We keep being asked for a plain dry block heater by teaching labs and small clinics, so let's do one: analogue, on the bench, no display or menus. It has to heat at least ten 16 x 100 mm glass tubes (16.6 mm bores) and eighteen 2 ml tubes (11.1 mm bores) at once. Customers also own heat blocks of 95 x 76 x 51 mm, and two of those must drop in together. Figure on 1,500 a year.

Working range is 37 to 115 °C, and both blocks should go from 20 to 100 °C within 12 minutes. It runs on 230 V, 50 Hz from an ordinary IEC C13 lead. People will check the temperature with a 6 mm glass thermometer. They must be able to take our blocks out hot, even with tall tubes in them, and whatever they use for that stays with the instrument. Allow 50 N for a stuck block, 100 N for pressing tubes home, 100 N for a hand leaning on the top and 60 N for a pull on the lead. If the control fails, the heat must go off and stay off until someone resets it. After the heat is turned down, people still need a warning while it's over 60 °C. Keep the outside of the case under 60 °C. It gets spills and wipes with 70% ethanol, so IP31.

Bench space is tight: 255 mm wide, 310 deep, 125 high, and 4 kg with blocks. A wider version may follow, so reuse what tooling you can. We machine, assemble and test in house, and have regular suppliers for moulding, casting, forging, extrusions, sheet metal, springs, rubber, die-cut parts, finishing and electronics.

# The design

**How much heat, and where it enters**

Two blocks of 75 x 95 x 50 mm hold the tubes: one has twelve 16 x 100 wells, the other twenty 2 ml wells. Drilled, they weigh about 0.64 and 0.79 kg. With a 0.6 kg aluminium plate under them, 2.03 kg x 0.9 kJ/kgK x 80 K = 146 kJ. Spread over 12 minutes, that is 203 W before losses. Two 150 W heaters leave about a third in hand and draw 300 / 230 = 1.3 A.

Heaters inside the blocks would warm faster, but each block would need a plug, and customers' own blocks have none. Plain blocks that stand on a heated plate suit both.

**Fitting it on the bench**

The blocks stand side by side in a well of 153 x 97 mm. Two 76 mm blocks take 152 mm of that. One block behind the other would make the well 153 mm deep and the instrument about 334 mm, over the 310 allowed.

The controls lie on a fascia 98.5 mm long, leaning 34 degrees from upright. It takes 98.5 x sin 34 = 55 mm of depth. Laid flat it would take 43 mm more and reach about 321 mm. Upright, it would be hard to read from above.

**A well that holds spills but not heat**

An aluminium pan, 1.5 mm thick, would carry 160 x 0.5 x 0.0015 / 0.047 = 2.6 W/K up to the rim, where hands and case are. A thin stainless pan carries far less, but its floor adds a second dry joint between plate and blocks. I use a moulded PPS-GF40 rim that runs down as the well's wall, 2.5 mm thick. At 0.3 W/mK it carries about 0.008 W/K up from the plate, though the blocks still warm it across the air gap.

Its foot stands in a groove 3.2 mm wide and 2.5 deep in the plate, bedded in silicone adhesive. The plate is 11.5 mm of 6061-T6. Every threaded hole inside the well is blind and ends at least 1 mm under the top, so a spill has no way through.

**Keeping the case cool**

The plate stands on four pairs of glass-filled PPS standoffs, each 15 mm long, with an aluminium tray clamped between upper and lower. Steel standoffs would conduct over a hundred times as much. The tray is lined with 8 mm glass-fibre felt and earthed, as is the plate. Air enters through slots in the base and leaves through the sides. I estimate the tray at 70 °C with the plate at 130 °C; that has to be measured.

**A case in five mouldings**

A one-piece cover drawn upwards would need slides for the side vents and the slanting tool grooves, and a wider version would need a whole new cover. Instead two cheeks are moulded sideways, with the vents along the pull, and a fascia and a top plate span between them. A wider model keeps both cheeks. The base carries the rear wall.

All five are PC-ABS V0. The cheeks' 1.2 mm skin laps 4 mm over their neighbours; adhesive seals the laps and screws from inside hold them. A skirt on the top plate hangs outside the rear wall to shed drips.

A silicone sponge gasket, 4 mm thick, is squeezed to 2.8 between rim and case. It pushes up with roughly 50 N in all, so ribs stiffen the edges of fascia and top plate. The deepest, behind the well, is 24 mm.

**Getting a hot block out**

Tongs need gaps beside the blocks, which the well can't spare. A fixed handle would get hot and stand among the tubes. Each block therefore has an M8 x 1 hole between its wells, in the gap nearest the centre. Its 7 mm core, 40 mm deep, also takes the thermometer.

A T-grip on an 8 mm steel rod screws in. With 10 mm of thread engaged, the grip clears the block by about 70 mm. A 16 x 100 tube stands 53 mm proud, which leaves 17 mm, too little for gloved fingers. A screwed extension adds 53 mm. Both tools slide lengthways into lipped grooves in the cheeks that slope down to the rear, so weight keeps them there.

**Setting, warning and shutting off**

One dial runs from off to 130 °C in 270 degrees. A rib inside the knob meets a stop on the fascia at both ends, which spares the potentiometer's own 300 degree stops. A Pt1000 sensor sits in the plate between the heaters, and three lamps show power, heat and hot. A 150 °C bimetal cut-out is in series with the heaters and needs a manual reset, by a 2 mm rod through a guide tube in the base.

**How the pieces are made**

At 1,500 a year, moulds suit the case, rim, knob and grip; they ask for even walls, draft and cored bosses. The blocks are sawn from bar, drilled, tapped and anodised. The large wells use a 16.67 mm stock drill, and 3 mm of floor remains under them. The plate is milled and the rods turned. The tray is laser cut and folded, with holes clear of the bends. Felt and gasket are die cut. The overlay and the steel plates that press the heaters up are laser cut, and an electronics supplier makes the two circuit boards.

Bought parts are the heaters, cut-out, sensor, standoffs, potentiometer, lamps, C14 inlet with fuse, rocker switch, knob ring, lamp seals, grommets, feet and fasteners.

**Order of assembly**

1. Bond the rim into the plate and fill the well to test it.
2. Fit upper standoffs, sensor, cut-out and heaters under the plate.
3. Line the tray, thread the leads and clamp it with the lower standoffs.
4. Build the fascia with overlay, lamp seals, control board and knob.
5. Bond and screw top plate and fascia between the cheeks.
6. Fit feet, inlet, switch, power board and well to the base.
7. Lay the gasket, plug in the cover and close it with four screws from below.
8. Test earth and insulation, then load blocks and tools.

**Check against the brief**

The model that follows still lacks two changes named below, to the hot lamp and the rim; it can't be released without them.

- **Tubes:** met, 12 and 20 wells where 10 and 18 are asked for; the stock drill leaves the large ones 0.07 mm over 16.6.
- **Customers' blocks:** to be tested. Two of 76 x 95 have 1 and 2 mm of play at the well's floor, its narrowest place, and shrinkage or a bowed wall must not use that up. The lifter fits only blocks with our thread.
- **Size:** met, about 230 x 278 x 111 mm over stowed tools and rocker; 255 x 310 x 125 is allowed.
- **Mass:** met, 3.5 kg with blocks, under the limit of 4 kg.
- **Supply and lead:** met; the heaters are made for 230 V, the C14 inlet takes a C13 lead, and the switch, rated 6 A, carries 1.3 A.
- **Range:** to be tested. The scale reaches 130 °C but is approximate, hence the thermometer.
- **Thermometer:** met, 6 mm in a 7 mm hole.
- **Warm-up:** to be tested; 146 kJ / 300 W = 8.1 minutes without losses.
- **Lifting hot, with tall tubes:** to be tested. The grip stands about 70 mm over the tubes with the extension, but no gap between wells lies at a block's centre, so the hand must keep the block level. A hot block that tips can spill its tubes, so each hole is in the gap nearest the centre: 22 / 2 = 11 mm off in the large-well block, 17 / 2 = 8.5 mm in the other. In an outer gap it would be up to 31 mm off.
- **50 N on the lifter:** to be tested. In a straight pull the rod sees 50 / 36.3 mm² = 1.4 MPa at its groove, the grip under 10 MPa. Holding a stuck block level can add 50 x 11 = 550 N mm, which the grip takes over only 6 mm of rod; with the holes in outer gaps it would be up to 50 x 31 = 1,550 N mm.
- **100 N on the tubes:** to be tested. Two ribs, 13 mm high, carry the well to the feet. With 20 mm of floor as flange, and the well's own 25 N added, they see about 1,560 N mm / 92 mm³ = 17 MPa under a central push; a push at a corner well can about double that.
- **100 N on the top:** to be tested. The deep rib alone would see about 26 MPa, but the front strip and the cheeks' lugs need a trial.
- **60 N on the lead:** to be tested; gussets stand on both sides of the inlet.
- **Cut-out:** to be tested at its 150 °C rating.
- **Hot warning:** missed. It works with the dial at off, but goes dark once the rear switch is off. I expect it to start between 46 and 52 °C, which has to be tested. Lamp and sensing circuit need a small energy store that keeps them working without mains until the plate is under 60 °C; a measured cooling time must size it.
- **Case under 60 °C:** missed at the rim, to be tested elsewhere. The top plate's deep rib passes 1 mm from the tray, so measure there first. The rim round the well faces the hot blocks across about 2 mm of air and will probably pass 60 °C. It needs a guard over it, held off by an air gap; a heating trial must settle gap and width, and the guard may use some of the 14 mm of height in hand.
- **IP31 and ethanol:** to be tested. The widest opening cut in the case is 2.4 mm. The gasket may lift the case's edges by an estimated 0.2 mm when new and 0.4 after creep.
- **Wider version:** met for the cheeks; base, fascia, top plate, rim and the rim's guard would be new.

design.py (build123d, millimetres) builds the pieces and their assembly, and ends with product, the parts list, where each made piece names the folder of its shop programs. Its other words: bodies: what moves as one, the first standing still; joins: how the copies of a body hold; joints: a tree, each at 0 in the pose drawn; holds_by: the pair that keeps a setting, or hand, or load; loose: taken away before the rest moves; stops: copies that meet at the end of a range; followers: pushed along until they touch; springs: their two ends; order: each copy with the way it comes from, and how far; show: about six seconds of the product at work; carries: the load of its use; yearly: how many are made in a year; spec: the ratings, loads, sizes and flows of such a product; harnesses: wires and cables with their ends, holds and runs, cut to length. Part 1 of 2:

FILE: design.py
from functools import cache
from math import cos, radians, sin, tan

from build123d import *


UP = (Align.CENTER, Align.CENTER, Align.MIN)
DOWN = (Align.CENTER, Align.CENTER, Align.MAX)
SIDES = (-1, 1)

# Case: a centre section between two cheeks; y = 0 is the middle of the well
WALL, DRAFT, RIB_DRAFT, GAP = 2.5, 1, 0.5, 0.2
SEAM, SIDE, BAND = 74.5, 99, 113  # half widths
BOTTOM, TOP, REAR = 9, 102, 124
SKIN, LAP, SKIRT_T, SKIRT_H = 1.2, 4, 1.5, 5  # the cheeks' skin laps over top plate and front, and the top plate's skirt over the rear wall
CORNER, EDGE, LIP_BLEND, NOSE_GATE = 3.5, 2, 15, (8, 1.5, 1.5)
SLOPE, FASCIA_H, FASCIA_RISE, LEG = 34, 98.5, 13, 52
PANEL = Plane((0, -152, 30.5), x_dir=(1, 0, 0), z_dir=(0, -cos(radians(SLOPE)), sin(radians(SLOPE))))  # the fascia's face, from its lower edge
LEDGE_FRONT, LEDGE_REAR, BAND_FRONT, BAND_REAR = 96, 35, 44, 13  # heights of the band along each cheek
VENTS, VENT_W, VENT_L, VENT_PITCH, VENT_ANGLE, VENT_AT = 5, 1.8, 36, 6.5, 43, (89.5, 70)
GROOVE_X, GROOVE_UP, GROOVE_W, GROOVE_L = 108.5, 49, 8.2, LEG + 6
GROOVE_LIP = 0.3  # narrows the groove's mouth, so that a tool can't roll out
LUG_X, LUG_W, LUG_T, LUG_WEB = 69, 12, 2.8, 1.6
LUG_LEAN = (SIDE - WALL - LUG_X) * tan(radians(RIB_DRAFT))  # what draft takes off each face of a lug at its screw
TOP_LUGS, FRONT_LUGS = (80, 108), (13, 84)
WEBS, WEB_PITCH, WEB_H, WEB_DEEP, GIRDER_Y, GIRDER_H = 5, 17, 6, 8, 72, 24  # hold the edges of front and top plate down on the gasket
BOSS_D, BOSS_H, PILOT, CLEAR = 6.2, 9, 2.3, 3.4  # for 2.9 tapping screws
POST_X, POST_Y, POST_W, POST_H, POST_PILOT, POST_CLEAR = 92.5, 76, 7.5, 10.5, 2.8, 3.9  # for the base's 3.5 screws

# Base with rear wall
BEAM_X, BEAM_H, FOOT_Y = 72.5, 13, (-108, 100)  # two deep ribs carry the well to the feet, and run on into the rear wall
FOOT_D, FOOT_H, FEET = 20, 10, [(s * BEAM_X, y) for s in SIDES for y in FOOT_Y]
FLOOR = FOOT_H + WALL
BASE_X, BASE_FRONT, NOSE_H = SIDE - WALL - 0.3, -142, 3
BACK_Y, BACK_T, BACK_TOP = REAR - SKIRT_T - GAP, 2, TOP - CORNER
BACK = Plane((0, BACK_Y, TOP), x_dir=(-1, 0, 0), z_dir=(0, cos(radians(RIB_DRAFT)), -sin(radians(RIB_DRAFT))))  # the rear wall's outside, from its top
RIB_T, RIB_H, RIB_Y = 1.6, 7, 70  # two cross ribs carry the cheeks' posts to the deep ones
INLET_AT, INLET_CUT = (-55, -68), (27.5, 32)  # IEC 60320 C14 with fuse drawer
SWITCH_AT, SWITCH_CUT = (-55, -36), (19.4, 22)
GUSSET_X, GUSSET = (30, BEAM_X), (21, 60)  # on both sides of inlet and switch
BRIDGES, BRIDGE = [(56, 45), (56, -35)], (9, 2.4, 4)  # for cable ties
INTAKE_AT, INTAKE_SLOTS, INTAKE_L = (-10, 28), 12, 50
RESET_GUIDE = 8  # a tube leads a 2 mm rod to the cut-out's button

# Controls, on the fascia
OVERLAY, OVERLAY_UP, OVERLAY_R, OVERLAY_T = (146.5, 74), 51, 6, 0.25
DIAL, SCALE_R, DOT_D = (42, 43.5), 15.2, 1.5
POINTER, OFF, SCALE_END = 15, -150, 120  # clockwise from the top: where the dial points, and its first and last dots
DOTS = [OFF] + [SCALE_END * (2 * k / 13 - 1) for k in range(14)]  # off, then every 10 C to 130
KEYED = -(OFF + SCALE_END) / 2  # the pointer trails the shaft, so that the scale lies in the middle of the potentiometer's 300 degrees
DIAL_RANGE = [OFF - POINTER, SCALE_END - POINTER]
COLLAR_D, COLLAR_T, COLLAR_H, STOP_H, STOP_RIB = 20.6, 1.3, 3, 7, 1.5  # under the knob: keeps drips off the bush, and stops the knob's rib at both ends of the scale
LAMPS = {"Hot lamp": (27.5, 63), "Heat lamp": (57, 63), "Power lamp": (61.5, 27.5)}
LAMP_HOLE, BUSH_HOLE = 3.4, 7.3
LAMP_SEAL, LAMP_SEAT, LAMP_BOSS = (3, 1), (4.6, 1.5), (7, 0.8)  # an O-ring round each lamp, squeezed 20%
KNOB_D, KNOB_TOP_D, KNOB_H, KNOB_WALL, KNOB_GAP = 26.5, 24, 16.5, 2, 0.8
HUB_END, HUB_WALL, HUB_SLIT, HUB_RING = 5, 1.4, (1.2, 6), (0.4, 4)
SHAFT_D, SHAFT_FLAT, POT_FRONT = 6, 4.5, 10  # 6 mm D shaft
POT_PINS, POT_LUGS, LAMP_PINS = [(k * 2.5, -7.5) for k in (-1, 0, 1)], [(s * 4.8, 0) for s in SIDES], [(s * 1.27, 0) for s in SIDES]

# Blocks and well
BLOCK, BLOCK_R, LEAD_IN = (75, 95, 50), 1, 0.5
SMALL_WELLS = dict(d=11.1, depth=33, pitch=17, count=(4, 5), lift=(0, 8.5))  # tube 2 hole, for 2 ml tubes; lift: the gap nearest the centre
LARGE_WELLS = dict(d=16.67, depth=47, pitch=22, count=(3, 4), lift=(-11, 0))  # 16x100 hole; the nearest stock drill in place of 16.6
LIFT_THREAD, LIFT_PITCH, LIFT_TAPPED, LIFT_DEPTH = 8, 1, 14, 40  # M8 x 1; its 7 mm core takes a glass thermometer
WELL, WELL_R, MOUTH_R = (153, 97), 1, 1  # at its floor; it also takes two heat blocks of 95 x 76
RIM, RIM_PROUD, RIM_T, RIM_GAP = (173, 114), 0.5, 2.5, 0.4
RIM_LAP, GASKET, GASKET_ROOM = 4.2, 4, 2.8  # the case squeezes a gasket 30% onto the rim's lap
SEAL_W, SEAL_DEPTH = 3.2, 2.5  # the well's wall stands in a groove of the plate, bedded in silicone adhesive
SPACER_AF, SPACER_H, SPACER_STUD, SPACER_HOLE = 7, 15, 8, 5  # one under the chassis and one over it, so that no metal leads from the plate to the case
SPACERS = [(s * 78, t * 56) for s in SIDES for t in SIDES]
CHASSIS, CHASSIS_T, CHASSIS_R, CHASSIS_H, CHASSIS_UNDER = (182, 138), 1.21, 1.5, 64, FLOOR + SPACER_H
CHASSIS_TOP = CHASSIS_UNDER + CHASSIS_T
PLATE, PLATE_UNDER = (165, 120, 11.5), CHASSIS_TOP + SPACER_H
PLATE_TOP = PLATE_UNDER + PLATE[2]
BLOCK_TOP, RIM_H = PLATE_TOP + BLOCK[2], TOP + RIM_PROUD - PLATE_TOP + SEAL_DEPTH
HEATER, HEATER_X, HEATER_HOLES, PRESSER_T = (50, 90, 3), BLOCK[0] / 2, 50, 1.9
HEATER_SCREWS = [(s * HEATER_X, t * HEATER_HOLES / 2) for s in SIDES for t in SIDES]
CUTOUT_AT, CUTOUT_PITCH, SENSOR_AT, BOND_AT = (0, -10), 24, (4, 24), (0, 38)
CUTOUT_SCREWS = [(CUTOUT_AT[0], CUTOUT_AT[1] + s * CUTOUT_PITCH / 2) for s in SIDES]
M4_CLEAR, BLIND_THREAD, BLIND_DEPTH = 4.5, 8.8, 9.9  # the plate's blind holes stay 1 under its top

# Holes in the chassis and its lagging
GROMMET_HOLE, CUTOUT_HOLE, LEAD_Z, RELIEF = 10, 32, PLATE_UNDER - 1, 1
FRONT_HOLES = [(s * HEATER_X, LEAD_Z, GROMMET_HOLE) for s in SIDES]  # x, z, diameter
EARTH_AT, STUD_HOLE = (-5, 64), 4
REAR_HOLES = [FRONT_HOLES[0], (*EARTH_AT, STUD_HOLE)]
FLOOR_HOLES = [(*CUTOUT_AT, CUTOUT_HOLE), (*SENSOR_AT, GROMMET_HOLE), *[(*at, M4_CLEAR) for at in SPACERS]]
TIE_BARS, TIE_SLOT, TIE_PITCH = [(26, -42), (-48, -42), (-48, 0)], (2, 5), 5
LAGGING_T, LEAD_NOTCH = 8, 13
LAGGING_H = CHASSIS_H - LAGGING_T
PAD_HOLES = {10: TIE_BARS + SPACERS, 13: [*HEATER_SCREWS, SENSOR_AT], CUTOUT_HOLE: [CUTOUT_AT]}

# Boards
BOARD_T, BOARD_HOLE, POT_DRILL, LUG_DRILL, LAMP_DRILL = 1.6, 3.2, 1.1, 2.2, 0.9
POWER, POWER_AT, POWER_HOLES = (124, 52), (0, -102, FLOOR + 7.5), [(x, s * 21.5) for x in (-57.5, 57.5) for s in SIDES]
POWER_PILOT = 8.5  # depth of its screws' holes
CONTROL, CONTROL_AT, CONTROL_HOLES = (80, 52), (26, 46), [(-36, -22), (-36, 22), (36, 4), (22, -22)]

# Inside the mains switch, each pole has a sprung plunger that snaps over its contact blade
PIVOT_Z, TILT, POLES, SWITCH_DEPTH = 1, 10, (-5.5, 5.5), 12.5
STEM_W, STEM_L, CHAMBER_W, CHAMBER_DEPTH = 4.4, 7.5, 5, 11.3
PLUNGER_D, PLUNGER_L, PLUNGER_PLAY, PLUNGER_STROKE, PLUNGER_TIP = 2.6, 8, 0.1, 0.5, 10  # the tip's distance from the pivot, at rest
SPRING_D, SPRING_WIRE, SPRING_L, SPRING_SEAT = 2, 0.3, 7.5, 1  # as fitted; the seat's distance from the pivot
BLADE, BLADE_SLOPE, CREST_R = (6.6, 4.8, 0.6), 15, 0.6
CREST_Z = PIVOT_Z - ((PLUNGER_TIP - PLUNGER_D / 2) * cos(radians(TILT + BLADE_SLOPE)) + PLUNGER_D / 2) / cos(radians(BLADE_SLOPE))

# Lifter and its extension
ROD_D, ROD_L, ROD_THREAD, ROD_SUNK, END_CHAMFER = LIFT_THREAD, 90, 10, 6, 0.7
ROD_GROOVE = (6.8, 1.5, 3.5)  # root, width and place of the groove that keys into the grip
GRIP_L, GRIP_W, GRIP_T, GRIP_WAIST, GRIP_LOBE, GRIP_WALL = 66, 14, 15.5, 8.5, 16, 2
SOCKET_D, SOCKET_L, SOCKET_DEPTH, SHANK_L = 11, 18, 13, 45


def on_panel(up, out=0):
    """y and z of a point up the fascia and out from it."""
    return tuple(PANEL.from_local_coords((0, up, out)))[1:]


def at_height(z, out):
    """y and z where a face parallel to the fascia reaches height z."""
    return on_panel((z - on_panel(0, out)[1]) / cos(radians(SLOPE)), out)


def under(x, y, z):
    """A place that faces down."""
    return Location((x, y, z), (180, 0, 0))


def rounded(points, radius):
    with BuildSketch() as shape:
        with BuildLine():
            FilletPolyline(*points, radius=radius, close=True)
        make_face()
    return shape.sketch


@cache
def case_outline():
    """The side view that cheeks and centre section share."""
    lip = (on_panel(FASCIA_H)[1] - TOP) / tan(radians(SLOPE - 2))
    points = [at_height(BOTTOM, -FASCIA_RISE), (REAR - (TOP - BOTTOM) * tan(radians(RIB_DRAFT)), BOTTOM), (REAR, TOP),
              (on_panel(FASCIA_H)[0] + lip, TOP), on_panel(FASCIA_H), on_panel(0), on_panel(-0.5, -FASCIA_RISE)]
    return rounded(points, [CORNER, CORNER, CORNER, LIP_BLEND, CORNER, CORNER, 1])


@cache
def band_outline():
    """The sloping band and the front leg that stand out from each cheek."""
    rear = [(REAR - (TOP - z) * tan(radians(RIB_DRAFT)), z) for z in (BAND_REAR, LEDGE_REAR)]
    points = [at_height(BOTTOM, -FASCIA_RISE), at_height(BOTTOM, -FASCIA_RISE - LEG), at_height(BAND_FRONT, -FASCIA_RISE - LEG), *rear, at_height(LEDGE_FRONT, -FASCIA_RISE)]
    return rounded(points, CORNER)


def inside(outline, depth=WALL):
    return offset(outline, -depth, mode=Mode.PRIVATE)


def centre_steps():
    """Side view and half width of the centre section's face, and of its lips under the cheeks."""
    return (case_outline(), SEAM), (inside(case_outline(), SKIN + GAP), SEAM + LAP)


def drawn(outline, start, end, draft=DRAFT):
    """A side view drawn along x from start to end, narrowing on its way."""
    face = (Plane.YZ.offset(start) * outline).face()
    return extrude(face, abs(end - start), dir=(end - start, 0, 0), taper=draft, mode=Mode.PRIVATE)


def lug_seats():
    """Where the cheeks' lugs meet the bosses of top plate and front; z points into the case."""
    tops = [Plane((0, y, TOP - WALL - BOSS_H), x_dir=(1, 0, 0), z_dir=(0, 0, -1)) for y in TOP_LUGS]
    return tops + [Plane((0, *on_panel(up, -WALL - BOSS_H)), x_dir=(1, 0, 0), z_dir=-PANEL.z_dir) for up in FRONT_LUGS]


def cored(d, depth):
    """A moulded hole, down from z = 0; d is its size half way."""
    lean = depth / 2 * tan(radians(RIB_DRAFT))
    with BuildPart(mode=Mode.PRIVATE) as hole:
        Cone(d / 2 - lean, d / 2 + lean, depth, align=DOWN)
    return hole.part


def boss(height, d=BOSS_D, pilot=PILOT):
    """A screw boss that stands on z = 0."""
    with BuildPart(mode=Mode.PRIVATE) as part:
        Cone(d / 2 + height * tan(radians(RIB_DRAFT)), d / 2, height, align=UP)
        with Locations((0, 0, height)):
            add(cored(pilot, height), mode=Mode.SUBTRACT)
    return part.part


GROOVE_END = PANEL.location * Location((GROOVE_X, GROOVE_UP, -FASCIA_RISE - LEG - 3))


def groove(half):
    """A slanted U, open to the side."""
    flare = 10 * tan(radians(DRAFT))
    with BuildPart(mode=Mode.PRIVATE) as part:
        with BuildSketch():
            Circle(half)
            Polygon((0, half), (0, -half), (10, -half - flare), (10, half + flare), align=None)
        extrude(amount=GROOVE_L)
    return GROOVE_END * part.part


@cache
def cheek_outside():
    with BuildPart() as outside:
        for outline, width in ((case_outline(), SIDE), (band_outline(), BAND)):
            step = drawn(outline, SEAM, width)
            add(step.fillet(EDGE, step.faces().sort_by(Axis.X)[-1].edges()))
        add(groove(GROOVE_W / 2 - GROOVE_LIP), mode=Mode.SUBTRACT)
    return outside.part


@cache
def moulded_cheek():
    wall = SIDE - WALL
    with BuildPart() as room:
        add(drawn(inside(case_outline()), SEAM, wall))
        add(drawn(inside(band_outline()), SEAM, BAND - WALL))
        add(groove(GROOVE_W / 2 + WALL), mode=Mode.SUBTRACT)
    with BuildSketch() as rebate:
        add(inside(case_outline(), SKIN))
        with Locations((0, BACK_TOP - 2 * GAP)):
            Rectangle(REAR, TOP, align=(Align.MIN, Align.MAX), mode=Mode.SUBTRACT)
    with BuildSketch() as rim_notch:
        with Locations((0, TOP)):
            Rectangle(RIM[1] + 2 * (RIM_GAP + GAP), 8)
    with BuildSketch() as base_notch:
        with Locations((BASE_FRONT - 3 * GAP, BOTTOM - 4)):
            Rectangle(REAR - WALL - CORNER + 3 * GAP - BASE_FRONT, 8, align=Align.MIN)
    with BuildSketch() as posts:
        with Locations((0, FLOOR + POST_H / 2)):
            Rectangle(POST_W, POST_H)
    with BuildPart() as cheek:
        add(cheek_outside())
        add(room.part, mode=Mode.SUBTRACT)
        add(drawn(rebate.sketch, SEAM, SEAM + LAP), mode=Mode.SUBTRACT)
        add(drawn(rim_notch.sketch, SEAM, RIM[0] / 2 + RIM_GAP), mode=Mode.SUBTRACT)
        add(drawn(base_notch.sketch, SEAM, wall), mode=Mode.SUBTRACT)
        with BuildSketch(Plane.YZ.offset(wall)):
            with Locations(VENT_AT):
                with GridLocations(VENT_PITCH, 0, VENTS, 1):
                    SlotOverall(VENT_L, VENT_W, rotation=VENT_ANGLE)
        extrude(amount=WALL, mode=Mode.SUBTRACT)
        for seat in lug_seats():
            with BuildSketch(Plane(seat.from_local_coords((wall, 0, -LUG_LEAN)), x_dir=seat.y_dir, z_dir=(1, 0, 0))):
                Rectangle(LUG_W, LUG_T, align=(Align.CENTER, Align.MIN))
            extrude(amount=LUG_X - LUG_W / 3 - wall, taper=RIB_DRAFT)
            with BuildSketch(Plane(seat.from_local_coords((wall, 0, 1)), x_dir=seat.y_dir, z_dir=(1, 0, 0))):
                Rectangle(LUG_WEB, BOSS_H + 2, align=(Align.CENTER, Align.MAX))
            extrude(amount=SEAM + LAP + GAP - wall, taper=RIB_DRAFT)
            with BuildSketch(seat):  # the slot is open toward the core
                with Locations((LUG_X - LUG_W / 2, 0)):
                    SlotCenterToCenter(LUG_W, CLEAR)
            extrude(amount=LUG_T, both=True, mode=Mode.SUBTRACT)
        post = drawn(posts.sketch, wall, POST_X - POST_W / 2)
        with Locations((0, -POST_Y), (0, POST_Y)):
            add(post.fillet(3, post.faces().sort_by(Axis.X)[0].edges().filter_by(Axis.Z)))
            with Locations(under(POST_X, 0, FLOOR)):
                add(cored(POST_PILOT, POST_H), mode=Mode.SUBTRACT)
    return cheek.part


def make_right_cheek():
    with BuildPart() as cheek:
        add(moulded_cheek())
        with Locations(GROOVE_END):  # the tool's seat is drilled behind the groove's lips
            Cylinder(GROOVE_W / 2, GROOVE_L, align=UP, mode=Mode.SUBTRACT)
    return cheek.part


def make_left_cheek():
    return mirror(make_right_cheek(), Plane.YZ)


@cache
def front_outside():
    """The front's outer shape, in the fascia's own axes, down to the nose of the apron."""
    with BuildPart() as outside:
        for outline, half in centre_steps():
            with BuildPart(mode=Mode.PRIVATE) as step:
                with BuildSketch(Plane.YZ):
                    add(outline)
                    with Locations((-RIM[1] / 2 - RIM_GAP, 0)):
                        Rectangle(200, 300, align=(Align.MAX, Align.CENTER), mode=Mode.INTERSECT)
                extrude(amount=half, both=True)
                with BuildSketch(PANEL.offset(-FASCIA_RISE - 30)):
                    Rectangle(2 * half - GAP, 300)
                extrude(amount=50, taper=RIB_DRAFT, mode=Mode.INTERSECT)
            add(PANEL.to_local_coords(step.part))
        with BuildPart(mode=Mode.PRIVATE) as collar:  # one quarter of it rises as the stop
            with BuildSketch():
                with Locations((STOP_RIB / 2 - 0.1, STOP_RIB / 2 - 0.1)):
                    Rectangle(COLLAR_D, COLLAR_D, align=Align.MIN)
            extrude(amount=STOP_H, taper=RIB_DRAFT)
            Box(COLLAR_D, COLLAR_D, COLLAR_H, align=UP)
            Cone(COLLAR_D / 2, COLLAR_D / 2 - STOP_H * tan(radians(DRAFT)), STOP_H, align=UP, mode=Mode.INTERSECT)
            with Locations((0, 0, STOP_H)):
                add(cored(COLLAR_D - 2 * COLLAR_T, STOP_H), mode=Mode.SUBTRACT)
        add(Location(DIAL, 90 - OFF) * collar.part)
    return outside.part


def make_front():
    """Fascia, apron and the strip of top in front of the well."""
    end, ceiling = -RIM[1] / 2 - RIM_LAP - 1, TOP - WALL
    with BuildPart() as webs:  # they run under the strip and on down the fascia
        with BuildSketch(PANEL):
            with GridLocations(WEB_PITCH, 0, WEBS, 1):
                Rectangle(RIB_T, 300)
        extrude(amount=-40, taper=RIB_DRAFT)
        with BuildSketch(Plane.YZ):
            Polygon(on_panel(0), on_panel(0, -WALL - WEB_DEEP), at_height(ceiling - WEB_H - 10, -WALL - WEB_DEEP), (end - 4 * WEB_H, ceiling - WEB_H),
                    (end - WEB_H, ceiling - WEB_H), (end + WEB_H, ceiling + WEB_H), on_panel(FASCIA_H + 10), align=None)
        extrude(amount=SEAM, both=True, mode=Mode.INTERSECT)
    with BuildPart() as room:
        with BuildSketch(Plane.YZ):
            add(inside(case_outline()))
        extrude(amount=SIDE, both=True)
        add(webs.part, mode=Mode.SUBTRACT)
        with Locations(PANEL.offset(-FASCIA_RISE - CORNER)):
            Box(2 * SIDE, 140, 40, align=DOWN)
    with BuildPart() as front:
        add(front_outside())
        add(PANEL.to_local_coords(room.part), mode=Mode.SUBTRACT)
        with Locations(Plane.XY.offset(-WALL).rotated((180, 0, 0))):
            with Locations(*[(s * LUG_X, -up) for s in SIDES for up in FRONT_LUGS]):
                add(boss(BOSS_H))
            with Locations(*[(CONTROL_AT[0] + x, -CONTROL_AT[1] - y) for x, y in CONTROL_HOLES]):
                add(boss(POT_FRONT))
        with Locations((0, front.part.bounding_box().min.Y, -FASCIA_RISE - CORNER)):  # a flat for the gate, under the nose
            Box(*NOSE_GATE, align=(Align.CENTER, Align.MIN, Align.MIN))
        with Locations(DIAL):
            Hole(BUSH_HOLE / 2, WALL)
        with Locations(*[under(*at, -WALL - LAMP_BOSS[1]) for at in LAMPS.values()]):
            Cylinder(LAMP_BOSS[0] / 2, LAMP_BOSS[1], align=DOWN)
            CounterBoreHole(LAMP_HOLE / 2, LAMP_SEAT[0] / 2, LAMP_SEAT[1], WALL + LAMP_BOSS[1])
    return front.part


@cache
def top_outside():
    with BuildPart() as outside:
        for outline, half in centre_steps():
            with BuildSketch(Plane.YZ):
                add(outline)
                with Locations((RIM[1] / 2 + RIM_GAP, BACK_TOP)):
                    Rectangle(REAR, CORNER + 1, align=Align.MIN, mode=Mode.INTERSECT)
            extrude(amount=half - GAP, both=True)
    return outside.part


def make_top_plate():
    with BuildPart() as plate:
        add(top_outside())
        with BuildSketch(Plane.YZ):
            add(inside(case_outline()))
        extrude(amount=SIDE, both=True, mode=Mode.SUBTRACT)
        # Ribs; the rear wall's top lies in the groove between the last one and the skirt
        first, last = RIM[1] / 2 + RIM_LAP + 1, BACK_Y - BACK_T - 2 * GAP - RIB_T / 2
        for y, high in ((GIRDER_Y, GIRDER_H), (last, GIRDER_H / 2)):
            with BuildSketch(Plane(under(0, y, TOP - WALL))):
                Rectangle(2 * SEAM - 4, RIB_T)
            extrude(amount=high, taper=RIB_DRAFT)
        with BuildSketch(Plane(under(0, (first + last) / 2, TOP - WALL))):
            with GridLocations(WEB_PITCH, 0, WEBS, 1):
                Rectangle(RIB_T, last - first)
        extrude(amount=WEB_H, taper=RIB_DRAFT)
        with BuildSketch(Plane(under(0, REAR - SKIRT_T, BACK_TOP))):
            Rectangle(2 * (SEAM - GAP), SKIRT_T - GAP / 2, align=(Align.CENTER, Align.MAX))
        extrude(amount=SKIRT_H, taper=RIB_DRAFT)
        with Locations(*[under(s * LUG_X, y, TOP - WALL) for s in SIDES for y in TOP_LUGS]):
            add(boss(BOSS_H))
    return plate.part


def make_overlay():
    with BuildPart() as overlay:
        with BuildSketch():
            with Locations((0, OVERLAY_UP)):
                RectangleRounded(*OVERLAY, OVERLAY_R)
            with Locations(*LAMPS.values()):
                Circle(LAMP_HOLE / 2, mode=Mode.SUBTRACT)
            with Locations(DIAL):
                Circle(COLLAR_D / 2 + GAP, mode=Mode.SUBTRACT)
                with Locations(*[Vector(0, SCALE_R).rotate(Axis.Z, -a) for a in DOTS]):  # the white fascia shows through the scale's dots
                    Circle(DOT_D / 2, mode=Mode.SUBTRACT)
        extrude(amount=OVERLAY_T)
    return overlay.part


def block(d, depth, pitch, count, lift):
    """The top lies on z = 0."""
    with BuildPart() as part:
        Box(*BLOCK, align=DOWN)
        fillet(part.edges().filter_by(Axis.Z), BLOCK_R)
        chamfer(part.faces().filter_by(Plane.XY).edges(), LEAD_IN)
        with GridLocations(pitch, pitch, *count):
            add(drilled(d, depth - point(d), d + 2 * LEAD_IN), mode=Mode.SUBTRACT)
        with Locations(lift):
            add(tapped(LIFT_THREAD, LIFT_PITCH, LIFT_TAPPED, LIFT_DEPTH), mode=Mode.SUBTRACT)
    return part.part


def point(d):
    """The length of a 140 degree drill's point."""
    return d / 2 / tan(radians(70))


def drilled(d, depth, mouth):
    """A drilled hole with a countersunk mouth, down from z = 0."""
    with BuildPart(mode=Mode.PRIVATE) as hole:
        with BuildSketch(Plane.XZ):
            Polygon((0, 0), (0, -depth - point(d)), (d / 2, -depth), (d / 2, (d - mouth) / 2), (mouth / 2, 0), align=None)
        revolve()
    return hole.part


def tapped(d, pitch, thread, depth):
    with BuildPart(mode=Mode.PRIVATE) as hole:
        add(drilled(d - pitch, depth, d + 0.6))
        Cylinder(d / 2, thread, align=DOWN)
    return hole.part


def make_small_well_block():
    return block(**SMALL_WELLS)


def make_large_well_block():
    return block(**LARGE_WELLS)


def well(grow=0):
    """The well, from the rim's top at z = 0 down into the plate's groove."""
    grow += RIM_H * tan(radians(DRAFT))
    with BuildPart(mode=Mode.PRIVATE) as part:
        with BuildSketch():
            RectangleRounded(WELL[0] + 2 * grow, WELL[1] + 2 * grow, WELL_R + grow)
        extrude(amount=-RIM_H, taper=DRAFT)
    return part.part


LAP_TOP = -RIM_PROUD - WALL - GASKET_ROOM
LAP_UNDER = LAP_TOP - RIM_T


@cache
def rim_outside():
    """The top lies on z = 0; the lap goes under the case's top."""
    with BuildPart() as outside:
        with BuildSketch(Plane.XY.offset(LAP_TOP)):
            RectangleRounded(*RIM, 0.6)
        extrude(amount=-LAP_TOP, taper=DRAFT)
        with BuildSketch(Plane.XY.offset(LAP_TOP)):
            RectangleRounded(RIM[0] + 2 * RIM_LAP, RIM[1] + 2 * RIM_LAP, 2)
        extrude(amount=-RIM_T)
        add(well(), mode=Mode.SUBTRACT)
        fillet(outside.faces().sort_by(Axis.Z)[-1].inner_wires()[0].edges(), MOUTH_R)
    return outside.part


def make_rim():
    """The rim runs down as the well's wall, so that the wet side has no joint above the plate."""
    with BuildPart() as rim:
        add(rim_outside())
        with BuildSketch(Plane.XY.offset(LAP_UNDER)):
            RectangleRounded(RIM[0] - 2 * RIM_T, RIM[1] - 2 * RIM_T, 0.6)
        extrude(amount=-RIM_T - LAP_UNDER, taper=DRAFT, mode=Mode.SUBTRACT)
        add(split(well(RIM_T) - well(), Plane.XY.offset(-RIM_T), Keep.BOTTOM, mode=Mode.PRIVATE))
    return rim.part


def make_rim_gasket():
    with BuildPart() as gasket:
        with BuildSketch():
            RectangleRounded(RIM[0] + 2 * GASKET, RIM[1] + 2 * GASKET, 2)
            RectangleRounded(*RIM, 0.6, mode=Mode.SUBTRACT)
        extrude(amount=GASKET)
    return gasket.part


@cache
def knob_outside():
    with BuildPart() as outside:
        with BuildSketch(Plane.XZ) as half:
            with BuildLine():
                side = Polyline((0, KNOB_H), (0, 0), (KNOB_D / 2, 0), (KNOB_TOP_D / 2, KNOB_H - 1))
                TangentArc(side @ 0, side @ 1, tangent=(1, 0))
            make_face()
            fillet(half.vertices().sort_by(Axis.X)[-2], 1.2)
        revolve()
        with Locations(Rot(Z=KEYED) * Location((0, KNOB_D / 4, KNOB_H), (-5, 0, 0))):  # the pointer line
            Box(1, KNOB_D / 2, 1.8, mode=Mode.SUBTRACT)
    return outside.part


def make_knob():
    """The flat of the shaft lies toward -y; a steel ring draws the split hub onto it."""
    ceiling = KNOB_H - KNOB_WALL - 0.8
    with BuildSketch() as bore:  # grips the 6 mm D shaft
        Circle(SHAFT_D / 2 + 0.01)
        with Locations((0, SHAFT_D / 2 - SHAFT_FLAT - 0.01)):
            Rectangle(SHAFT_D, SHAFT_D, align=(Align.CENTER, Align.MAX), mode=Mode.SUBTRACT)
    with BuildPart() as knob:
        add(knob_outside())
        Cone(KNOB_D / 2 - KNOB_WALL, KNOB_TOP_D / 2 - KNOB_WALL + 0.2, ceiling, align=UP, mode=Mode.SUBTRACT)
        with BuildSketch(Plane.XY.offset(ceiling)):  # hub and ribs
            add(offset(bore.sketch, HUB_WALL, mode=Mode.PRIVATE))
        extrude(amount=HUB_END - ceiling, taper=RIB_DRAFT)
        with Locations((0, 0, ceiling)):
            Box(KNOB_TOP_D - 2, 1.2, 2.5, align=DOWN)
        with BuildSketch(Plane.XY.offset(ceiling).rotated((0, 0, KEYED))):  # meets the stop on the fascia
            with Locations((0, KNOB_TOP_D / 2 - 0.3)):
                Rectangle(STOP_RIB, (KNOB_TOP_D - COLLAR_D) / 2 + COLLAR_T, align=(Align.CENTER, Align.MAX))
        extrude(amount=COLLAR_H - ceiling, taper=RIB_DRAFT)
        with BuildSketch(Plane.XY.offset(HUB_END)):
            add(bore.sketch)
        extrude(amount=ceiling - HUB_END, taper=RIB_DRAFT, mode=Mode.SUBTRACT)
        with BuildSketch(Plane.XY.offset(HUB_END)):
            Rectangle(HUB_SLIT[0], 2 * SHAFT_D)
        extrude(amount=HUB_SLIT[1], taper=RIB_DRAFT, mode=Mode.SUBTRACT)
    return knob.part


@cache
def make_lifter_rod():
    """Runs from its knurled, grooved end at z = 0 to its M8 x 1 end."""
    with BuildPart() as rod:
        Cylinder(ROD_D / 2, ROD_L, align=UP)
        chamfer(rod.edges().filter_by(GeomType.CIRCLE), END_CHAMFER)
        with BuildSketch(Plane.XZ):
            with Locations((ROD_D / 2, ROD_GROOVE[2])):
                Rectangle(ROD_D - ROD_GROOVE[0], ROD_GROOVE[1])
        revolve(mode=Mode.SUBTRACT)
    return rod.part


ROD_IN_GRIP = Location((0, GRIP_WAIST / 2 - ROD_SUNK, 0), (-90, 0, 0))


@cache
def grip_outline():
    flat = GRIP_L / 2 - GRIP_LOBE
    with BuildSketch() as outline:
        RectangleRounded(GRIP_L, GRIP_T, 5)
        with BuildSketch(mode=Mode.PRIVATE) as waist:
            with BuildLine():
                arc = ThreePointArc((-flat, GRIP_T / 2), (0, GRIP_WAIST / 2), (flat, GRIP_T / 2))
                Polyline(arc @ 1, (0, GRIP_T), arc @ 0)
            make_face()
            mirror(about=Plane.XZ)
        add(waist.sketch, mode=Mode.SUBTRACT)
    return outline.sketch


def make_lifter_grip():
    with BuildPart() as grip:
        extrude(grip_outline(), GRIP_W / 2, taper=DRAFT)
        chamfer(grip.faces().sort_by(Axis.Z)[-1].edges(), 0.5)
        with BuildSketch(Plane.XY.offset(GRIP_W / 2)):  # pockets in both lobes
            add(offset(grip_outline(), -GRIP_WALL - 0.3, mode=Mode.PRIVATE))
            Rectangle(ROD_D + 2 * WALL, GRIP_T, mode=Mode.SUBTRACT)
        extrude(amount=(WALL - GRIP_W) / 2, taper=DRAFT, mode=Mode.SUBTRACT)
        mirror(about=Plane.XY)
        add(ROD_IN_GRIP * make_lifter_rod(), mode=Mode.SUBTRACT)
    return grip.part


def make_extension():
    """The M8 x 1 socket's mouth lies on z = 0, the stud points down."""
    with BuildPart() as extension:
        Cylinder(SOCKET_D / 2, SOCKET_L, align=DOWN)
        Cylinder(ROD_D / 2, SOCKET_L + SHANK_L, align=DOWN)
        ends = extension.edges().filter_by(GeomType.CIRCLE).group_by(Axis.Z)
        chamfer(ends[0] + ends[-1], END_CHAMFER)
        add(tapped(LIFT_THREAD, LIFT_PITCH, ROD_THREAD, SOCKET_DEPTH), mode=Mode.SUBTRACT)
    return extension.part


def make_base():
    """Floor and rear wall."""
    wide_end, wall, nose = REAR - WALL - CORNER - 2 * GAP, BACK_Y - BACK_T, at_height(FLOOR, -FASCIA_RISE - CORNER)[0]
    with BuildPart() as base:
        with BuildSketch(BACK):
            with Locations((0, BACK_TOP - GAP - TOP)):
                Rectangle(2 * (SEAM - GAP), BACK_TOP - GAP - FOOT_H, align=(Align.CENTER, Align.MAX))
            for at, size in ((INLET_AT, INLET_CUT), (SWITCH_AT, SWITCH_CUT)):
                with Locations(at):
                    Rectangle(*size, mode=Mode.SUBTRACT)
        extrude(amount=-BACK_T)
        with BuildSketch(Plane.XY.offset(FOOT_H)):
            with Locations((0, BASE_FRONT)):
                Rectangle(2 * BASE_X, wide_end - BASE_FRONT, align=(Align.CENTER, Align.MIN))
            with Locations((0, nose)):  # reaches in under the apron
                Rectangle(2 * (SEAM - GAP), wall - nose, align=(Align.CENTER, Align.MIN))
            with GridLocations(2 * POST_X, 2 * POST_Y, 2, 2):
                Circle(POST_CLEAR / 2, mode=Mode.SUBTRACT)
            with Locations(*SPACERS):
                Circle(SPACER_HOLE / 2, mode=Mode.SUBTRACT)
            with Locations(CUTOUT_AT):
                Circle(PILOT / 2 + GAP / 4, mode=Mode.SUBTRACT)
            with Locations(INTAKE_AT):
                with GridLocations(VENT_PITCH, 0, INTAKE_SLOTS, 1):
                    SlotOverall(INTAKE_L, 2, rotation=90, mode=Mode.SUBTRACT)
        extrude(amount=WALL)
        with BuildSketch(Plane.XY.offset(FLOOR)):
            with Locations(*[(s * BEAM_X, FOOT_Y[0]) for s in SIDES]):
                Rectangle(RIB_T, wall - FOOT_Y[0], align=(Align.CENTER, Align.MIN))
        extrude(amount=BEAM_H, taper=RIB_DRAFT)
        for y, half, high in (*((s * RIB_Y, BASE_X - 1, RIB_H) for s in SIDES), (BASE_FRONT, BEAM_X, NOSE_H)):
            with BuildSketch(Plane.XY.offset(FLOOR)):
                with Locations((0, y)):
                    Rectangle(2 * half, RIB_T)
            extrude(amount=high, taper=RIB_DRAFT)
        with BuildSketch(Plane.XY.offset(FLOOR)):
            with Locations((0, wall + GAP)):
                Rectangle(RIB_T + 0.5, GUSSET[0], align=(Align.CENTER, Align.MAX))
        gusset = extrude(amount=GUSSET[1], taper=RIB_DRAFT, mode=Mode.PRIVATE)
        slope = Plane((0, BACK_Y - GUSSET[0], FLOOR + 2), z_dir=(0, GUSSET[1] - 2, 3 - GUSSET[0]))
        with Locations(*[(s * x, 0) for s in SIDES for x in GUSSET_X]):
            add(split(gusset, slope, mode=Mode.PRIVATE))
        with Locations((*CUTOUT_AT, FLOOR)):
            add(boss(RESET_GUIDE))
        with Locations(*[(POWER_AT[0] + x, POWER_AT[1] + y, FLOOR) for x, y in POWER_HOLES]):
            add(boss(POWER_AT[2] - FLOOR))
        with Locations(*[(POWER_AT[0] + x, POWER_AT[1] + y, POWER_AT[2]) for x, y in POWER_HOLES]):
            add(cored(PILOT, POWER_PILOT), mode=Mode.SUBTRACT)
        with Locations(*[(x, y, FOOT_H) for x, y in BRIDGES]):  # each bridge spans a window in the floor
            Box(BRIDGE[1], BRIDGE[0], WALL + BRIDGE[2], align=UP)
            Box(BRIDGE[1], BRIDGE[0] - 2 * RIB_T, WALL + BRIDGE[2] - RIB_T, align=UP, mode=Mode.SUBTRACT)
    return base.part


SEAL_EDGES = [(RIM_T + s * SEAL_W) / 2 for s in SIDES]  # how far outside the well the groove's walls lie


def make_heated_plate():
    """The underside lies on z = 0 and faces up; no hole comes through inside the well."""
    flip = lambda places: [(x, -y) for x, y in places]
    with BuildPart() as plate:
        Box(*PLATE, align=DOWN)
        with Locations(*flip([*HEATER_SCREWS, SENSOR_AT, BOND_AT])):
            add(tapped(4, 0.7, BLIND_THREAD, BLIND_DEPTH), mode=Mode.SUBTRACT)
        with Locations(*flip(CUTOUT_SCREWS)):
            add(tapped(3, 0.5, BLIND_THREAD, BLIND_DEPTH), mode=Mode.SUBTRACT)
        with Locations(*SPACERS, *[under(x, y, -PLATE[2]) for x, y in SPACERS]):
            CounterSinkHole(2, 2.3, counter_sink_angle=90)
        with BuildSketch(Plane.XY.offset(-PLATE[2])):
            for grow, mode in zip(reversed(SEAL_EDGES), (Mode.ADD, Mode.SUBTRACT)):
                RectangleRounded(WELL[0] + 2 * grow, WELL[1] + 2 * grow, WELL_R + grow, mode=mode)
        extrude(amount=SEAL_DEPTH, mode=Mode.SUBTRACT)
    return plate.part


def bend(t, radius, flat):
    """Section of a right-angle bend round the origin, from a wall on +x to a flange on -y that runs on toward -x."""
    with BuildSketch(mode=Mode.PRIVATE) as section:
        Circle(radius + t)
        Circle(radius, mode=Mode.SUBTRACT)
        Rectangle(radius + t, radius + t, align=(Align.MIN, Align.MAX), mode=Mode.INTERSECT)
        with Locations((0, -radius)):
            Rectangle(flat, t, align=Align.MAX)
    return section.sketch


def make_pressure_plate():
    with BuildPart() as plate:
        with BuildSketch():
            RectangleRounded(*HEATER[:2], 3)
            with GridLocations(0, HEATER_HOLES, 1, 2):
                Circle(M4_CLEAR / 2, mode=Mode.SUBTRACT)
        extrude(amount=PRESSER_T)
    return plate.part


def make_side_lagging():
    with BuildPart() as strip:
        Box(CHASSIS[1] - 2 * LAGGING_T, LAGGING_H, LAGGING_T, align=UP)
    return strip.part


def make_end_lagging():
    with BuildPart() as strip:  # notched for the grommets
        Box(CHASSIS[0], LAGGING_H, LAGGING_T, align=UP)
        with Locations(*[(x, -LAGGING_H / 2) for x, _, _ in FRONT_HOLES]):
            Box(LEAD_NOTCH, 2 * LEAD_NOTCH, LAGGING_T, align=UP, mode=Mode.SUBTRACT)
    return strip.part


def make_lagging_pad():
    with BuildPart() as pad:
        with BuildSketch():
            Rectangle(*CHASSIS)
            for d, places in PAD_HOLES.items():
                with Locations(*places):
                    Circle(d / 2, mode=Mode.SUBTRACT)
        extrude(amount=LAGGING_T)
    return pad.part


def make_chassis():
    """A tray whose four walls shield the case from the well; the top of its floor lies on z = 0."""
    x, y = (size / 2 - CHASSIS_R for size in CHASSIS)
    with BuildPart() as chassis:
        with BuildSketch():
            Rectangle(2 * x, 2 * y)
            with GridLocations(2 * x, 2 * y, 2, 2):
                Rectangle(2 * RELIEF, 2 * RELIEF, mode=Mode.SUBTRACT)
            for *at, d in FLOOR_HOLES:
                with Locations(tuple(at)):
                    Circle(d / 2, mode=Mode.SUBTRACT)
            with Locations(*TIE_BARS):
                with GridLocations(TIE_PITCH, 0, 2, 1):
                    Rectangle(*TIE_SLOT, mode=Mode.SUBTRACT)
        extrude(amount=-CHASSIS_T)
        for turn, reach, half in ((0, x, y), (90, y, x), (180, x, y), (270, y, x)):
            with BuildSketch(Plane(Rot(Z=turn) * Plane((reach, 0, CHASSIS_R), x_dir=(0, 0, -1), z_dir=(0, 1, 0)).location)):
                add(bend(CHASSIS_T, CHASSIS_R, CHASSIS_H - CHASSIS_R))
            extrude(amount=half - RELIEF, both=True)
        for side, holes in zip(SIDES, (FRONT_HOLES, REAR_HOLES)):
            for across, z, d in holes:
                with Locations(Location((across, side * CHASSIS[1] / 2, z - CHASSIS_TOP), (90, 0, 0))):
                    Cylinder(d / 2, 4 * CHASSIS_T, mode=Mode.SUBTRACT)
    return chassis.part


def make_power_board():
    with BuildPart() as board:
        with BuildSketch():
            Rectangle(*POWER)
            with Locations(*POWER_HOLES):
                Circle(BOARD_HOLE / 2, mode=Mode.SUBTRACT)
        extrude(amount=BOARD_T)
    return board.part


def on_control(at, pins):
    """Places on the fascia, as they lie on the control board."""
    return [(at[0] + x - CONTROL_AT[0], CONTROL_AT[1] - at[1] - y) for x, y in pins]


def make_control_board():
    """The underside faces the fascia and carries potentiometer and lamps; y runs down the fascia."""
    with BuildPart() as board:
        with BuildSketch():
            Rectangle(*CONTROL)
            for at, pins, d in ((CONTROL_AT, CONTROL_HOLES, BOARD_HOLE), (DIAL, POT_PINS, POT_DRILL), (DIAL, POT_LUGS, LUG_DRILL), *((at, LAMP_PINS, LAMP_DRILL) for at in LAMPS.values())):
                with Locations(*on_control(at, pins)):
                    Circle(d / 2, mode=Mode.SUBTRACT)
        extrude(amount=BOARD_T)
    return board.part


# Bought parts


def make_screw(d, length, head, high):
    with BuildPart() as screw:
        Cylinder(head / 2, high, align=UP)
        fillet(screw.edges().sort_by(Axis.Z)[-1], high / 2)
        Cylinder(d / 2, length, align=DOWN)
    return screw.part


def make_sleeve(outer, bore, length):
    with BuildPart() as sleeve:
        Cylinder(outer / 2, length, align=UP)
        Hole(bore / 2)
    return sleeve.part


def make_nut(flats, bore, high, seat=0):
    with BuildPart() as nut:
        with BuildSketch(Plane.XY.offset(seat)):
            RegularPolygon(flats / 2, 6, major_radius=False)
            Circle(bore / 2, mode=Mode.SUBTRACT)
        extrude(amount=high)
    return nut.part


def make_spacer():
    """Its shoulder lies on z = 0; the stud points up."""
    with BuildPart() as spacer:
        with BuildSketch():
            RegularPolygon(SPACER_AF / 2, 6, major_radius=False, rotation=30)
        extrude(amount=-SPACER_H)
        Cylinder(2, SPACER_STUD, align=UP)
        with Locations(under(0, 0, -SPACER_H)):
            Hole(2, SPACER_STUD + 1)
    return spacer.part


def make_lamp_seal():
    with BuildPart() as ring:
        Torus(sum(LAMP_SEAL) / 2, LAMP_SEAL[1] / 2)
    return ring.part


def make_stud():
    """Self-clinching; its head lies flush in the sheet at z = 0."""
    with BuildPart() as stud:
        Cylinder(STUD_HOLE / 2, 12, align=UP)
    return stud.part


def make_foot():
    with BuildPart() as foot:
        Cone(0.42 * FOOT_D, FOOT_D / 2, FOOT_H, align=DOWN)
    return foot.part


def make_grommet():
    with BuildPart() as grommet:
        Cylinder(GROMMET_HOLE / 2 + 2, 2, align=UP)
        fillet(grommet.edges().sort_by(Axis.Z)[-1], 0.8)
        Cylinder(GROMMET_HOLE / 2, CHASSIS_T, align=DOWN)
        with Locations((0, 0, -CHASSIS_T)):  # the tapered nose snaps through
            Cone(GROMMET_HOLE / 2 - 0.4, GROMMET_HOLE / 2 + 0.7, 2.5, align=DOWN)
        Hole(3.5)
    return grommet.part


def make_heater():
    with BuildPart() as heater:
        Box(*HEATER, align=UP)
        with GridLocations(0, HEATER_HOLES, 1, 2):
            Hole(2.5)
    return heater.part


def make_cutout():
    """The sensing face lies on z = 0."""
    with BuildPart() as cutout:
        with BuildSketch():
            SlotCenterToCenter(CUTOUT_PITCH, 8)
            Circle(9.7)
            with GridLocations(CUTOUT_PITCH, 0, 2, 1):
                Circle(CLEAR / 2, mode=Mode.SUBTRACT)
        extrude(amount=0.8)
        Cylinder(7.5, 13, align=UP)
        Cylinder(2, 16, align=UP)
        with Locations((-6, 0, 12), (6, 0, 12)):
            Box(0.8, 6.3, 10, align=UP)
    return cutout.part


def make_sensor():
    with BuildPart() as sensor:
        with BuildSketch():
            RegularPolygon(3.5, 6, major_radius=False)
        extrude(amount=4)
        Cylinder(2, 6, align=DOWN)
        Cylinder(2, 10, align=UP)
    return sensor.part


def make_lamp():
    """Stands on the board at z = 0, on its legs."""
    with BuildPart() as lamp:
        with Locations((0, 0, POT_FRONT - 2)):
            Cylinder(1.5, 5.2, align=UP)
            fillet(lamp.edges().sort_by(Axis.Z)[-1], 1.4)
            Cylinder(1.9, 1, align=UP)
        with Locations(*[(x, y, -3) for x, y in LAMP_PINS]):
            Box(0.5, 0.5, POT_FRONT + 1.5, align=UP)
    return lamp.part


def make_pot_body():
    with BuildPart() as body:
        with Locations((0, -0.3)):
            Box(9.5, 10.6, POT_FRONT, align=UP)
        with Locations((0, -5.55, 5)):
            Box(8.5, 4.5, 1.6)
        with Locations(*[(x, y, -3.5) for x, y in POT_PINS]):
            Box(0.9, 0.5, 8.5, align=UP)
        with Locations(*[(x, y, -3.5) for x, y in POT_LUGS]):
            Box(0.8, 1.8, POT_FRONT + 3.5, align=UP)
        Cylinder(3.5, POT_FRONT + 5, align=UP)
        with Locations((0, 0, POT_FRONT - 2)):
            Cylinder(SHAFT_D / 2 + 0.06, 8, align=UP, mode=Mode.SUBTRACT)
    return body.part


def make_pot_shaft():
    with BuildPart() as shaft:
        with Locations((0, 0, POT_FRONT + 15)):
            Cylinder(SHAFT_D / 2, 16.8, align=DOWN)
            with Locations((0, -SHAFT_FLAT)):
                Box(SHAFT_D, SHAFT_D, 7, align=DOWN, mode=Mode.SUBTRACT)
    return shaft.part


INLET_TABS = {"L": (-7, 3), "N": (7, 3), "E": (0, 7)}  # IEC 60320 C14: from outside, with earth on top, live is on the left
SWITCH_TABS = {f"{pole} {side}": (x, y) for side, x in (("in", 0), ("out", 7)) for pole, y in zip("LN", POLES)}
ROCKER_OFF = Location((0, 0, PIVOT_Z), (0, -TILT, 0))


def make_inlet():
    """IEC 60320 C14; the flange's back lies on z = 0."""
    with BuildPart() as inlet:
        with BuildSketch():
            RectangleRounded(31, 36, 2)
        extrude(amount=3)
        with BuildSketch():
            RectangleRounded(INLET_CUT[0] - 0.4, INLET_CUT[1] - 0.4, 2.3)
        extrude(amount=-24)
        with BuildSketch(Plane.XY.offset(3)):
            Polygon((-12.3, -3.3), (12.3, -3.3), (12.3, 8.3), (7.3, 13.3), (-7.3, 13.3), (-12.3, 8.3), align=None)
        extrude(amount=-16.5, mode=Mode.SUBTRACT)
        for pole, (x, y) in INLET_TABS.items():
            with Locations((x, y, -14)):
                Box(2, 4, 15.5 if pole == "E" else 12.5, align=UP)  # earth makes first
                Box(0.8, 6.3, 18, align=DOWN)
        with BuildSketch(Plane.XZ):  # snaps
            Polygon((13.25, -BACK_T - 0.1), (13.25, -BACK_T - 7), (14.75, -BACK_T - 0.1), align=None)
            mirror(about=Plane.YZ)
        extrude(amount=4, both=True)
        with BuildSketch(Plane.XY.offset(3)):  # the fuse drawer
            with Locations((0, -10.2)):
                Rectangle(24, 8)
                Rectangle(23, 7, mode=Mode.SUBTRACT)
        extrude(amount=-1.5, mode=Mode.SUBTRACT)
    return inlet.part


def make_switch():
    with BuildPart() as switch:
        with BuildSketch():
            RectangleRounded(21, 24, 1)
        extrude(amount=2)
        Box(18.9, 21.7, SWITCH_DEPTH, align=DOWN)
        with BuildSketch(Plane.XZ):  # snaps
            Polygon((9.4, -1.2), (9.4, -8), (10.15, -2.9), align=None)
            mirror(about=Plane.YZ)
        extrude(amount=4.8, both=True)
        Box(16.9, 20.3, 9.2, mode=Mode.SUBTRACT)
        with Locations(Location((0, 0, PIVOT_Z), (90, 0, 0))):
            Cylinder(0.65, 21.2, mode=Mode.SUBTRACT)
        with Locations(*[(x, y, -SWITCH_DEPTH) for x, y in SWITCH_TABS.values()]):
            Box(0.8, 4.8, 7.5, align=DOWN)
        with Locations(*[(0, y) for y in POLES]):  # the ends of each pole's chamber stop the rocker's stem
            Box(2 * STEM_L * sin(radians(TILT)) + STEM_W * cos(radians(TILT)), CHAMBER_W, CHAMBER_DEPTH, align=DOWN, mode=Mode.SUBTRACT)
            with Locations((0, 0, CREST_Z - BLADE[2] - 0.4 * tan(radians(BLADE_SLOPE)))):  # the middle tab carries the blade
                Box(0.8, CHAMBER_W, CHAMBER_DEPTH + CREST_Z, align=DOWN)
    return switch.part


def make_rocker():
    """Drawn off."""
    with BuildPart() as rocker:
        with BuildSketch(Plane(ROCKER_OFF * Plane.XZ.location)):
            Circle(8.3)
            Polygon((0, 1.3), (-8.3, 2.8), (-8.3, -2), (8.3, -2), (8.3, 2.8), align=None, mode=Mode.INTERSECT)
        extrude(amount=10, both=True)
        with Locations(Location((0, 0, PIVOT_Z), (90, 0, 0))):
            Cylinder(0.6, 21.1)
        with Locations(*[ROCKER_OFF * Location((0, y, -SPRING_SEAT)) for y in POLES]):  # the stems guide the plungers
            Box(STEM_W, STEM_W, STEM_L - SPRING_SEAT, align=DOWN)
            Cylinder((PLUNGER_D + PLUNGER_PLAY) / 2, STEM_L, align=DOWN, mode=Mode.SUBTRACT)
    return rocker.part


def make_plunger():
    """Its round tip lies on z = 0; the spring stands in its bore."""
    with BuildPart() as plunger:
        with Locations((0, 0, PLUNGER_D / 2)):
            Sphere(PLUNGER_D / 2, arc_size2=0, align=DOWN)
            Cylinder(PLUNGER_D / 2, PLUNGER_L - PLUNGER_D / 2, align=UP)
        with Locations((0, 0, PLUNGER_TIP - SPRING_SEAT - SPRING_L)):
            Cylinder((SPRING_D + PLUNGER_PLAY) / 2, SPRING_L, align=UP, mode=Mode.SUBTRACT)
    return plunger.part


def make_contact_blade():
    """The two slopes meet on z = 0."""
    half, drop = BLADE[0] / 2, BLADE[0] / 2 * tan(radians(BLADE_SLOPE))
    with BuildPart() as blade:
        with BuildSketch(Plane.XZ) as side:
            Polygon((0, 0), (-half, -drop), (-half, -drop - BLADE[2]), (0, -BLADE[2]), (half, -drop - BLADE[2]), (half, -drop), align=None)
            fillet(side.vertices().sort_by(Axis.Y)[-1], CREST_R)
        extrude(amount=BLADE[1] / 2, both=True)
    return blade.part

LEDGE = PANEL.location * Location((0, GROOVE_UP, -FASCIA_RISE - 0.5))
GRIP_PLACE = LEDGE * Plane((GROOVE_X, 0, GRIP_T / 2), x_dir=(0, 1, 0), z_dir=(-1, 0, 0)).location
ON_CONTROL = PANEL.location * Location((0, 0, -WALL - POT_FRONT))
POT_PLACE = ON_CONTROL * Location(DIAL)
KNOB_PLACE, HUB_D = PANEL.location * Location((*DIAL, KNOB_GAP), -POINTER - KEYED), SHAFT_D + 2 * HUB_WALL - 0.1
INLET_PLACE, SWITCH_PLACE = BACK.location * Location(INLET_AT), BACK.location * Location(SWITCH_AT)
STEMS = [SWITCH_PLACE * ROCKER_OFF * Location((0, y)) for y in POLES]
LAGGING_Z = CHASSIS_TOP + LAGGING_T + LAGGING_H / 2
SHIELD_Y, PRESSER_UNDER = CHASSIS[1] / 2 + CHASSIS_T, PLATE_UNDER - HEATER[2] - PRESSER_T
STUD = Location((EARTH_AT[0], SHIELD_Y, EARTH_AT[1]), (-90, 0, 0))
WASHER_T, RING_T, NUT_T = 0.9, 0.8, 3.2
SUPPLY_RING = RING_T + WASHER_T + NUT_T  # the supply's earth has a nut of its own

if __name__ == "__main__":
    heater, presser, lamp, grommet, foot = make_heater(), make_pressure_plate(), make_lamp(), make_grommet(), make_foot()
    case_screw, base_screw, m3x6 = make_screw(2.9, 9.5, 5.5, 2.4), make_screw(3.5, 13, 6.6, 2.9), make_screw(3, 6, 5.6, 2.4)
    m4x8, m4x10, m4x12 = (make_screw(4, length, 8, 3.1) for length in (8, 10, 12))
    washer, spacer, nut = make_sleeve(7.6, 4.1, WASHER_T), make_spacer(), make_nut(7, 4, NUT_T)
    assembly = Compound(children=[
        Location() * make_base(),  # Base-1
        Location() * make_right_cheek(),  # Right cheek-1
        Location() * make_left_cheek(),  # Left cheek-1
        PANEL.location * make_front(),  # Front-1
        Location() * make_top_plate(),  # Top plate-1
        PANEL.location * make_overlay(),  # Overlay-1
        Location((0, 0, TOP + RIM_PROUD)) * make_rim(),  # Rim-1
        Location((0, 0, TOP - WALL - (GASKET_ROOM + GASKET) / 2)) * make_rim_gasket(),  # Rim gasket-1
        Location((-(BLOCK[0] + GAP) / 2, 0, BLOCK_TOP)) * make_small_well_block(),  # Small-well block-1
        Location(((BLOCK[0] + GAP) / 2, 0, BLOCK_TOP)) * make_large_well_block(),  # Large-well block-1
        KNOB_PLACE * make_knob(),  # Knob-1
        KNOB_PLACE * Location((0, 0, HUB_END + 0.5)) * make_sleeve(HUB_D + 2 * HUB_RING[0], HUB_D, HUB_RING[1]),  # Knob ring-1
        GRIP_PLACE * make_lifter_grip(),  # Lifter grip-1
        GRIP_PLACE * ROD_IN_GRIP * make_lifter_rod(),  # Lifter rod-1
        LEDGE * Location((-GROOVE_X, 0, SOCKET_L)) * make_extension(),  # Extension-1
        under(0, 0, PLATE_UNDER) * make_heated_plate(),  # Heated plate-1
        *[Rot(Z=turn) * Location((0, LAGGING_T - CHASSIS[0] / 2, LAGGING_Z), (90, 0, 0)) * make_side_lagging() for turn in (90, 270)],  # Side lagging
        *[Rot(Z=turn) * Location((0, LAGGING_T - CHASSIS[1] / 2, LAGGING_Z), (90, 0, 0)) * make_end_lagging() for turn in (0, 180)],  # End lagging
        Location((0, 0, CHASSIS_TOP)) * make_lagging_pad(),  # Lagging pad-1
        Location((0, 0, CHASSIS_TOP)) * make_chassis(),  # Chassis-1
        *[Location((s * HEATER_X, 0, PLATE_UNDER - HEATER[2])) * heater for s in SIDES],  # Heater
        *[Location((s * HEATER_X, 0, PRESSER_UNDER)) * presser for s in SIDES],  # Pressure plate
        under(*CUTOUT_AT, PLATE_UNDER) * Rot(Z=90) * make_cutout(),  # Thermal cut-out-1
        under(*SENSOR_AT, PLATE_UNDER) * make_sensor(),  # Sensor-1
        *[Location((*at, z)) * spacer for z in (PLATE_UNDER, CHASSIS_UNDER) for at in SPACERS],  # Spacer
        Location(POWER_AT) * make_power_board(),  # Power board-1
        ON_CONTROL * under(*CONTROL_AT, 0) * make_control_board(),  # Control board-1
        POT_PLACE * make_pot_body(),  # Potentiometer-1
        POT_PLACE * Rot(Z=-POINTER - KEYED) * make_pot_shaft(),  # Potentiometer shaft-1
        POT_PLACE * Location((0, 0, WALL - 1.6)) * make_nut(10, 7, 2, POT_FRONT + 1.6),  # Potentiometer nut-1
        ON_CONTROL * Location(LAMPS["Hot lamp"]) * lamp,  # Hot lamp-1
        ON_CONTROL * Location(LAMPS["Heat lamp"]) * lamp,  # Heat lamp-1
        ON_CONTROL * Location(LAMPS["Power lamp"]) * lamp,  # Power lamp-1
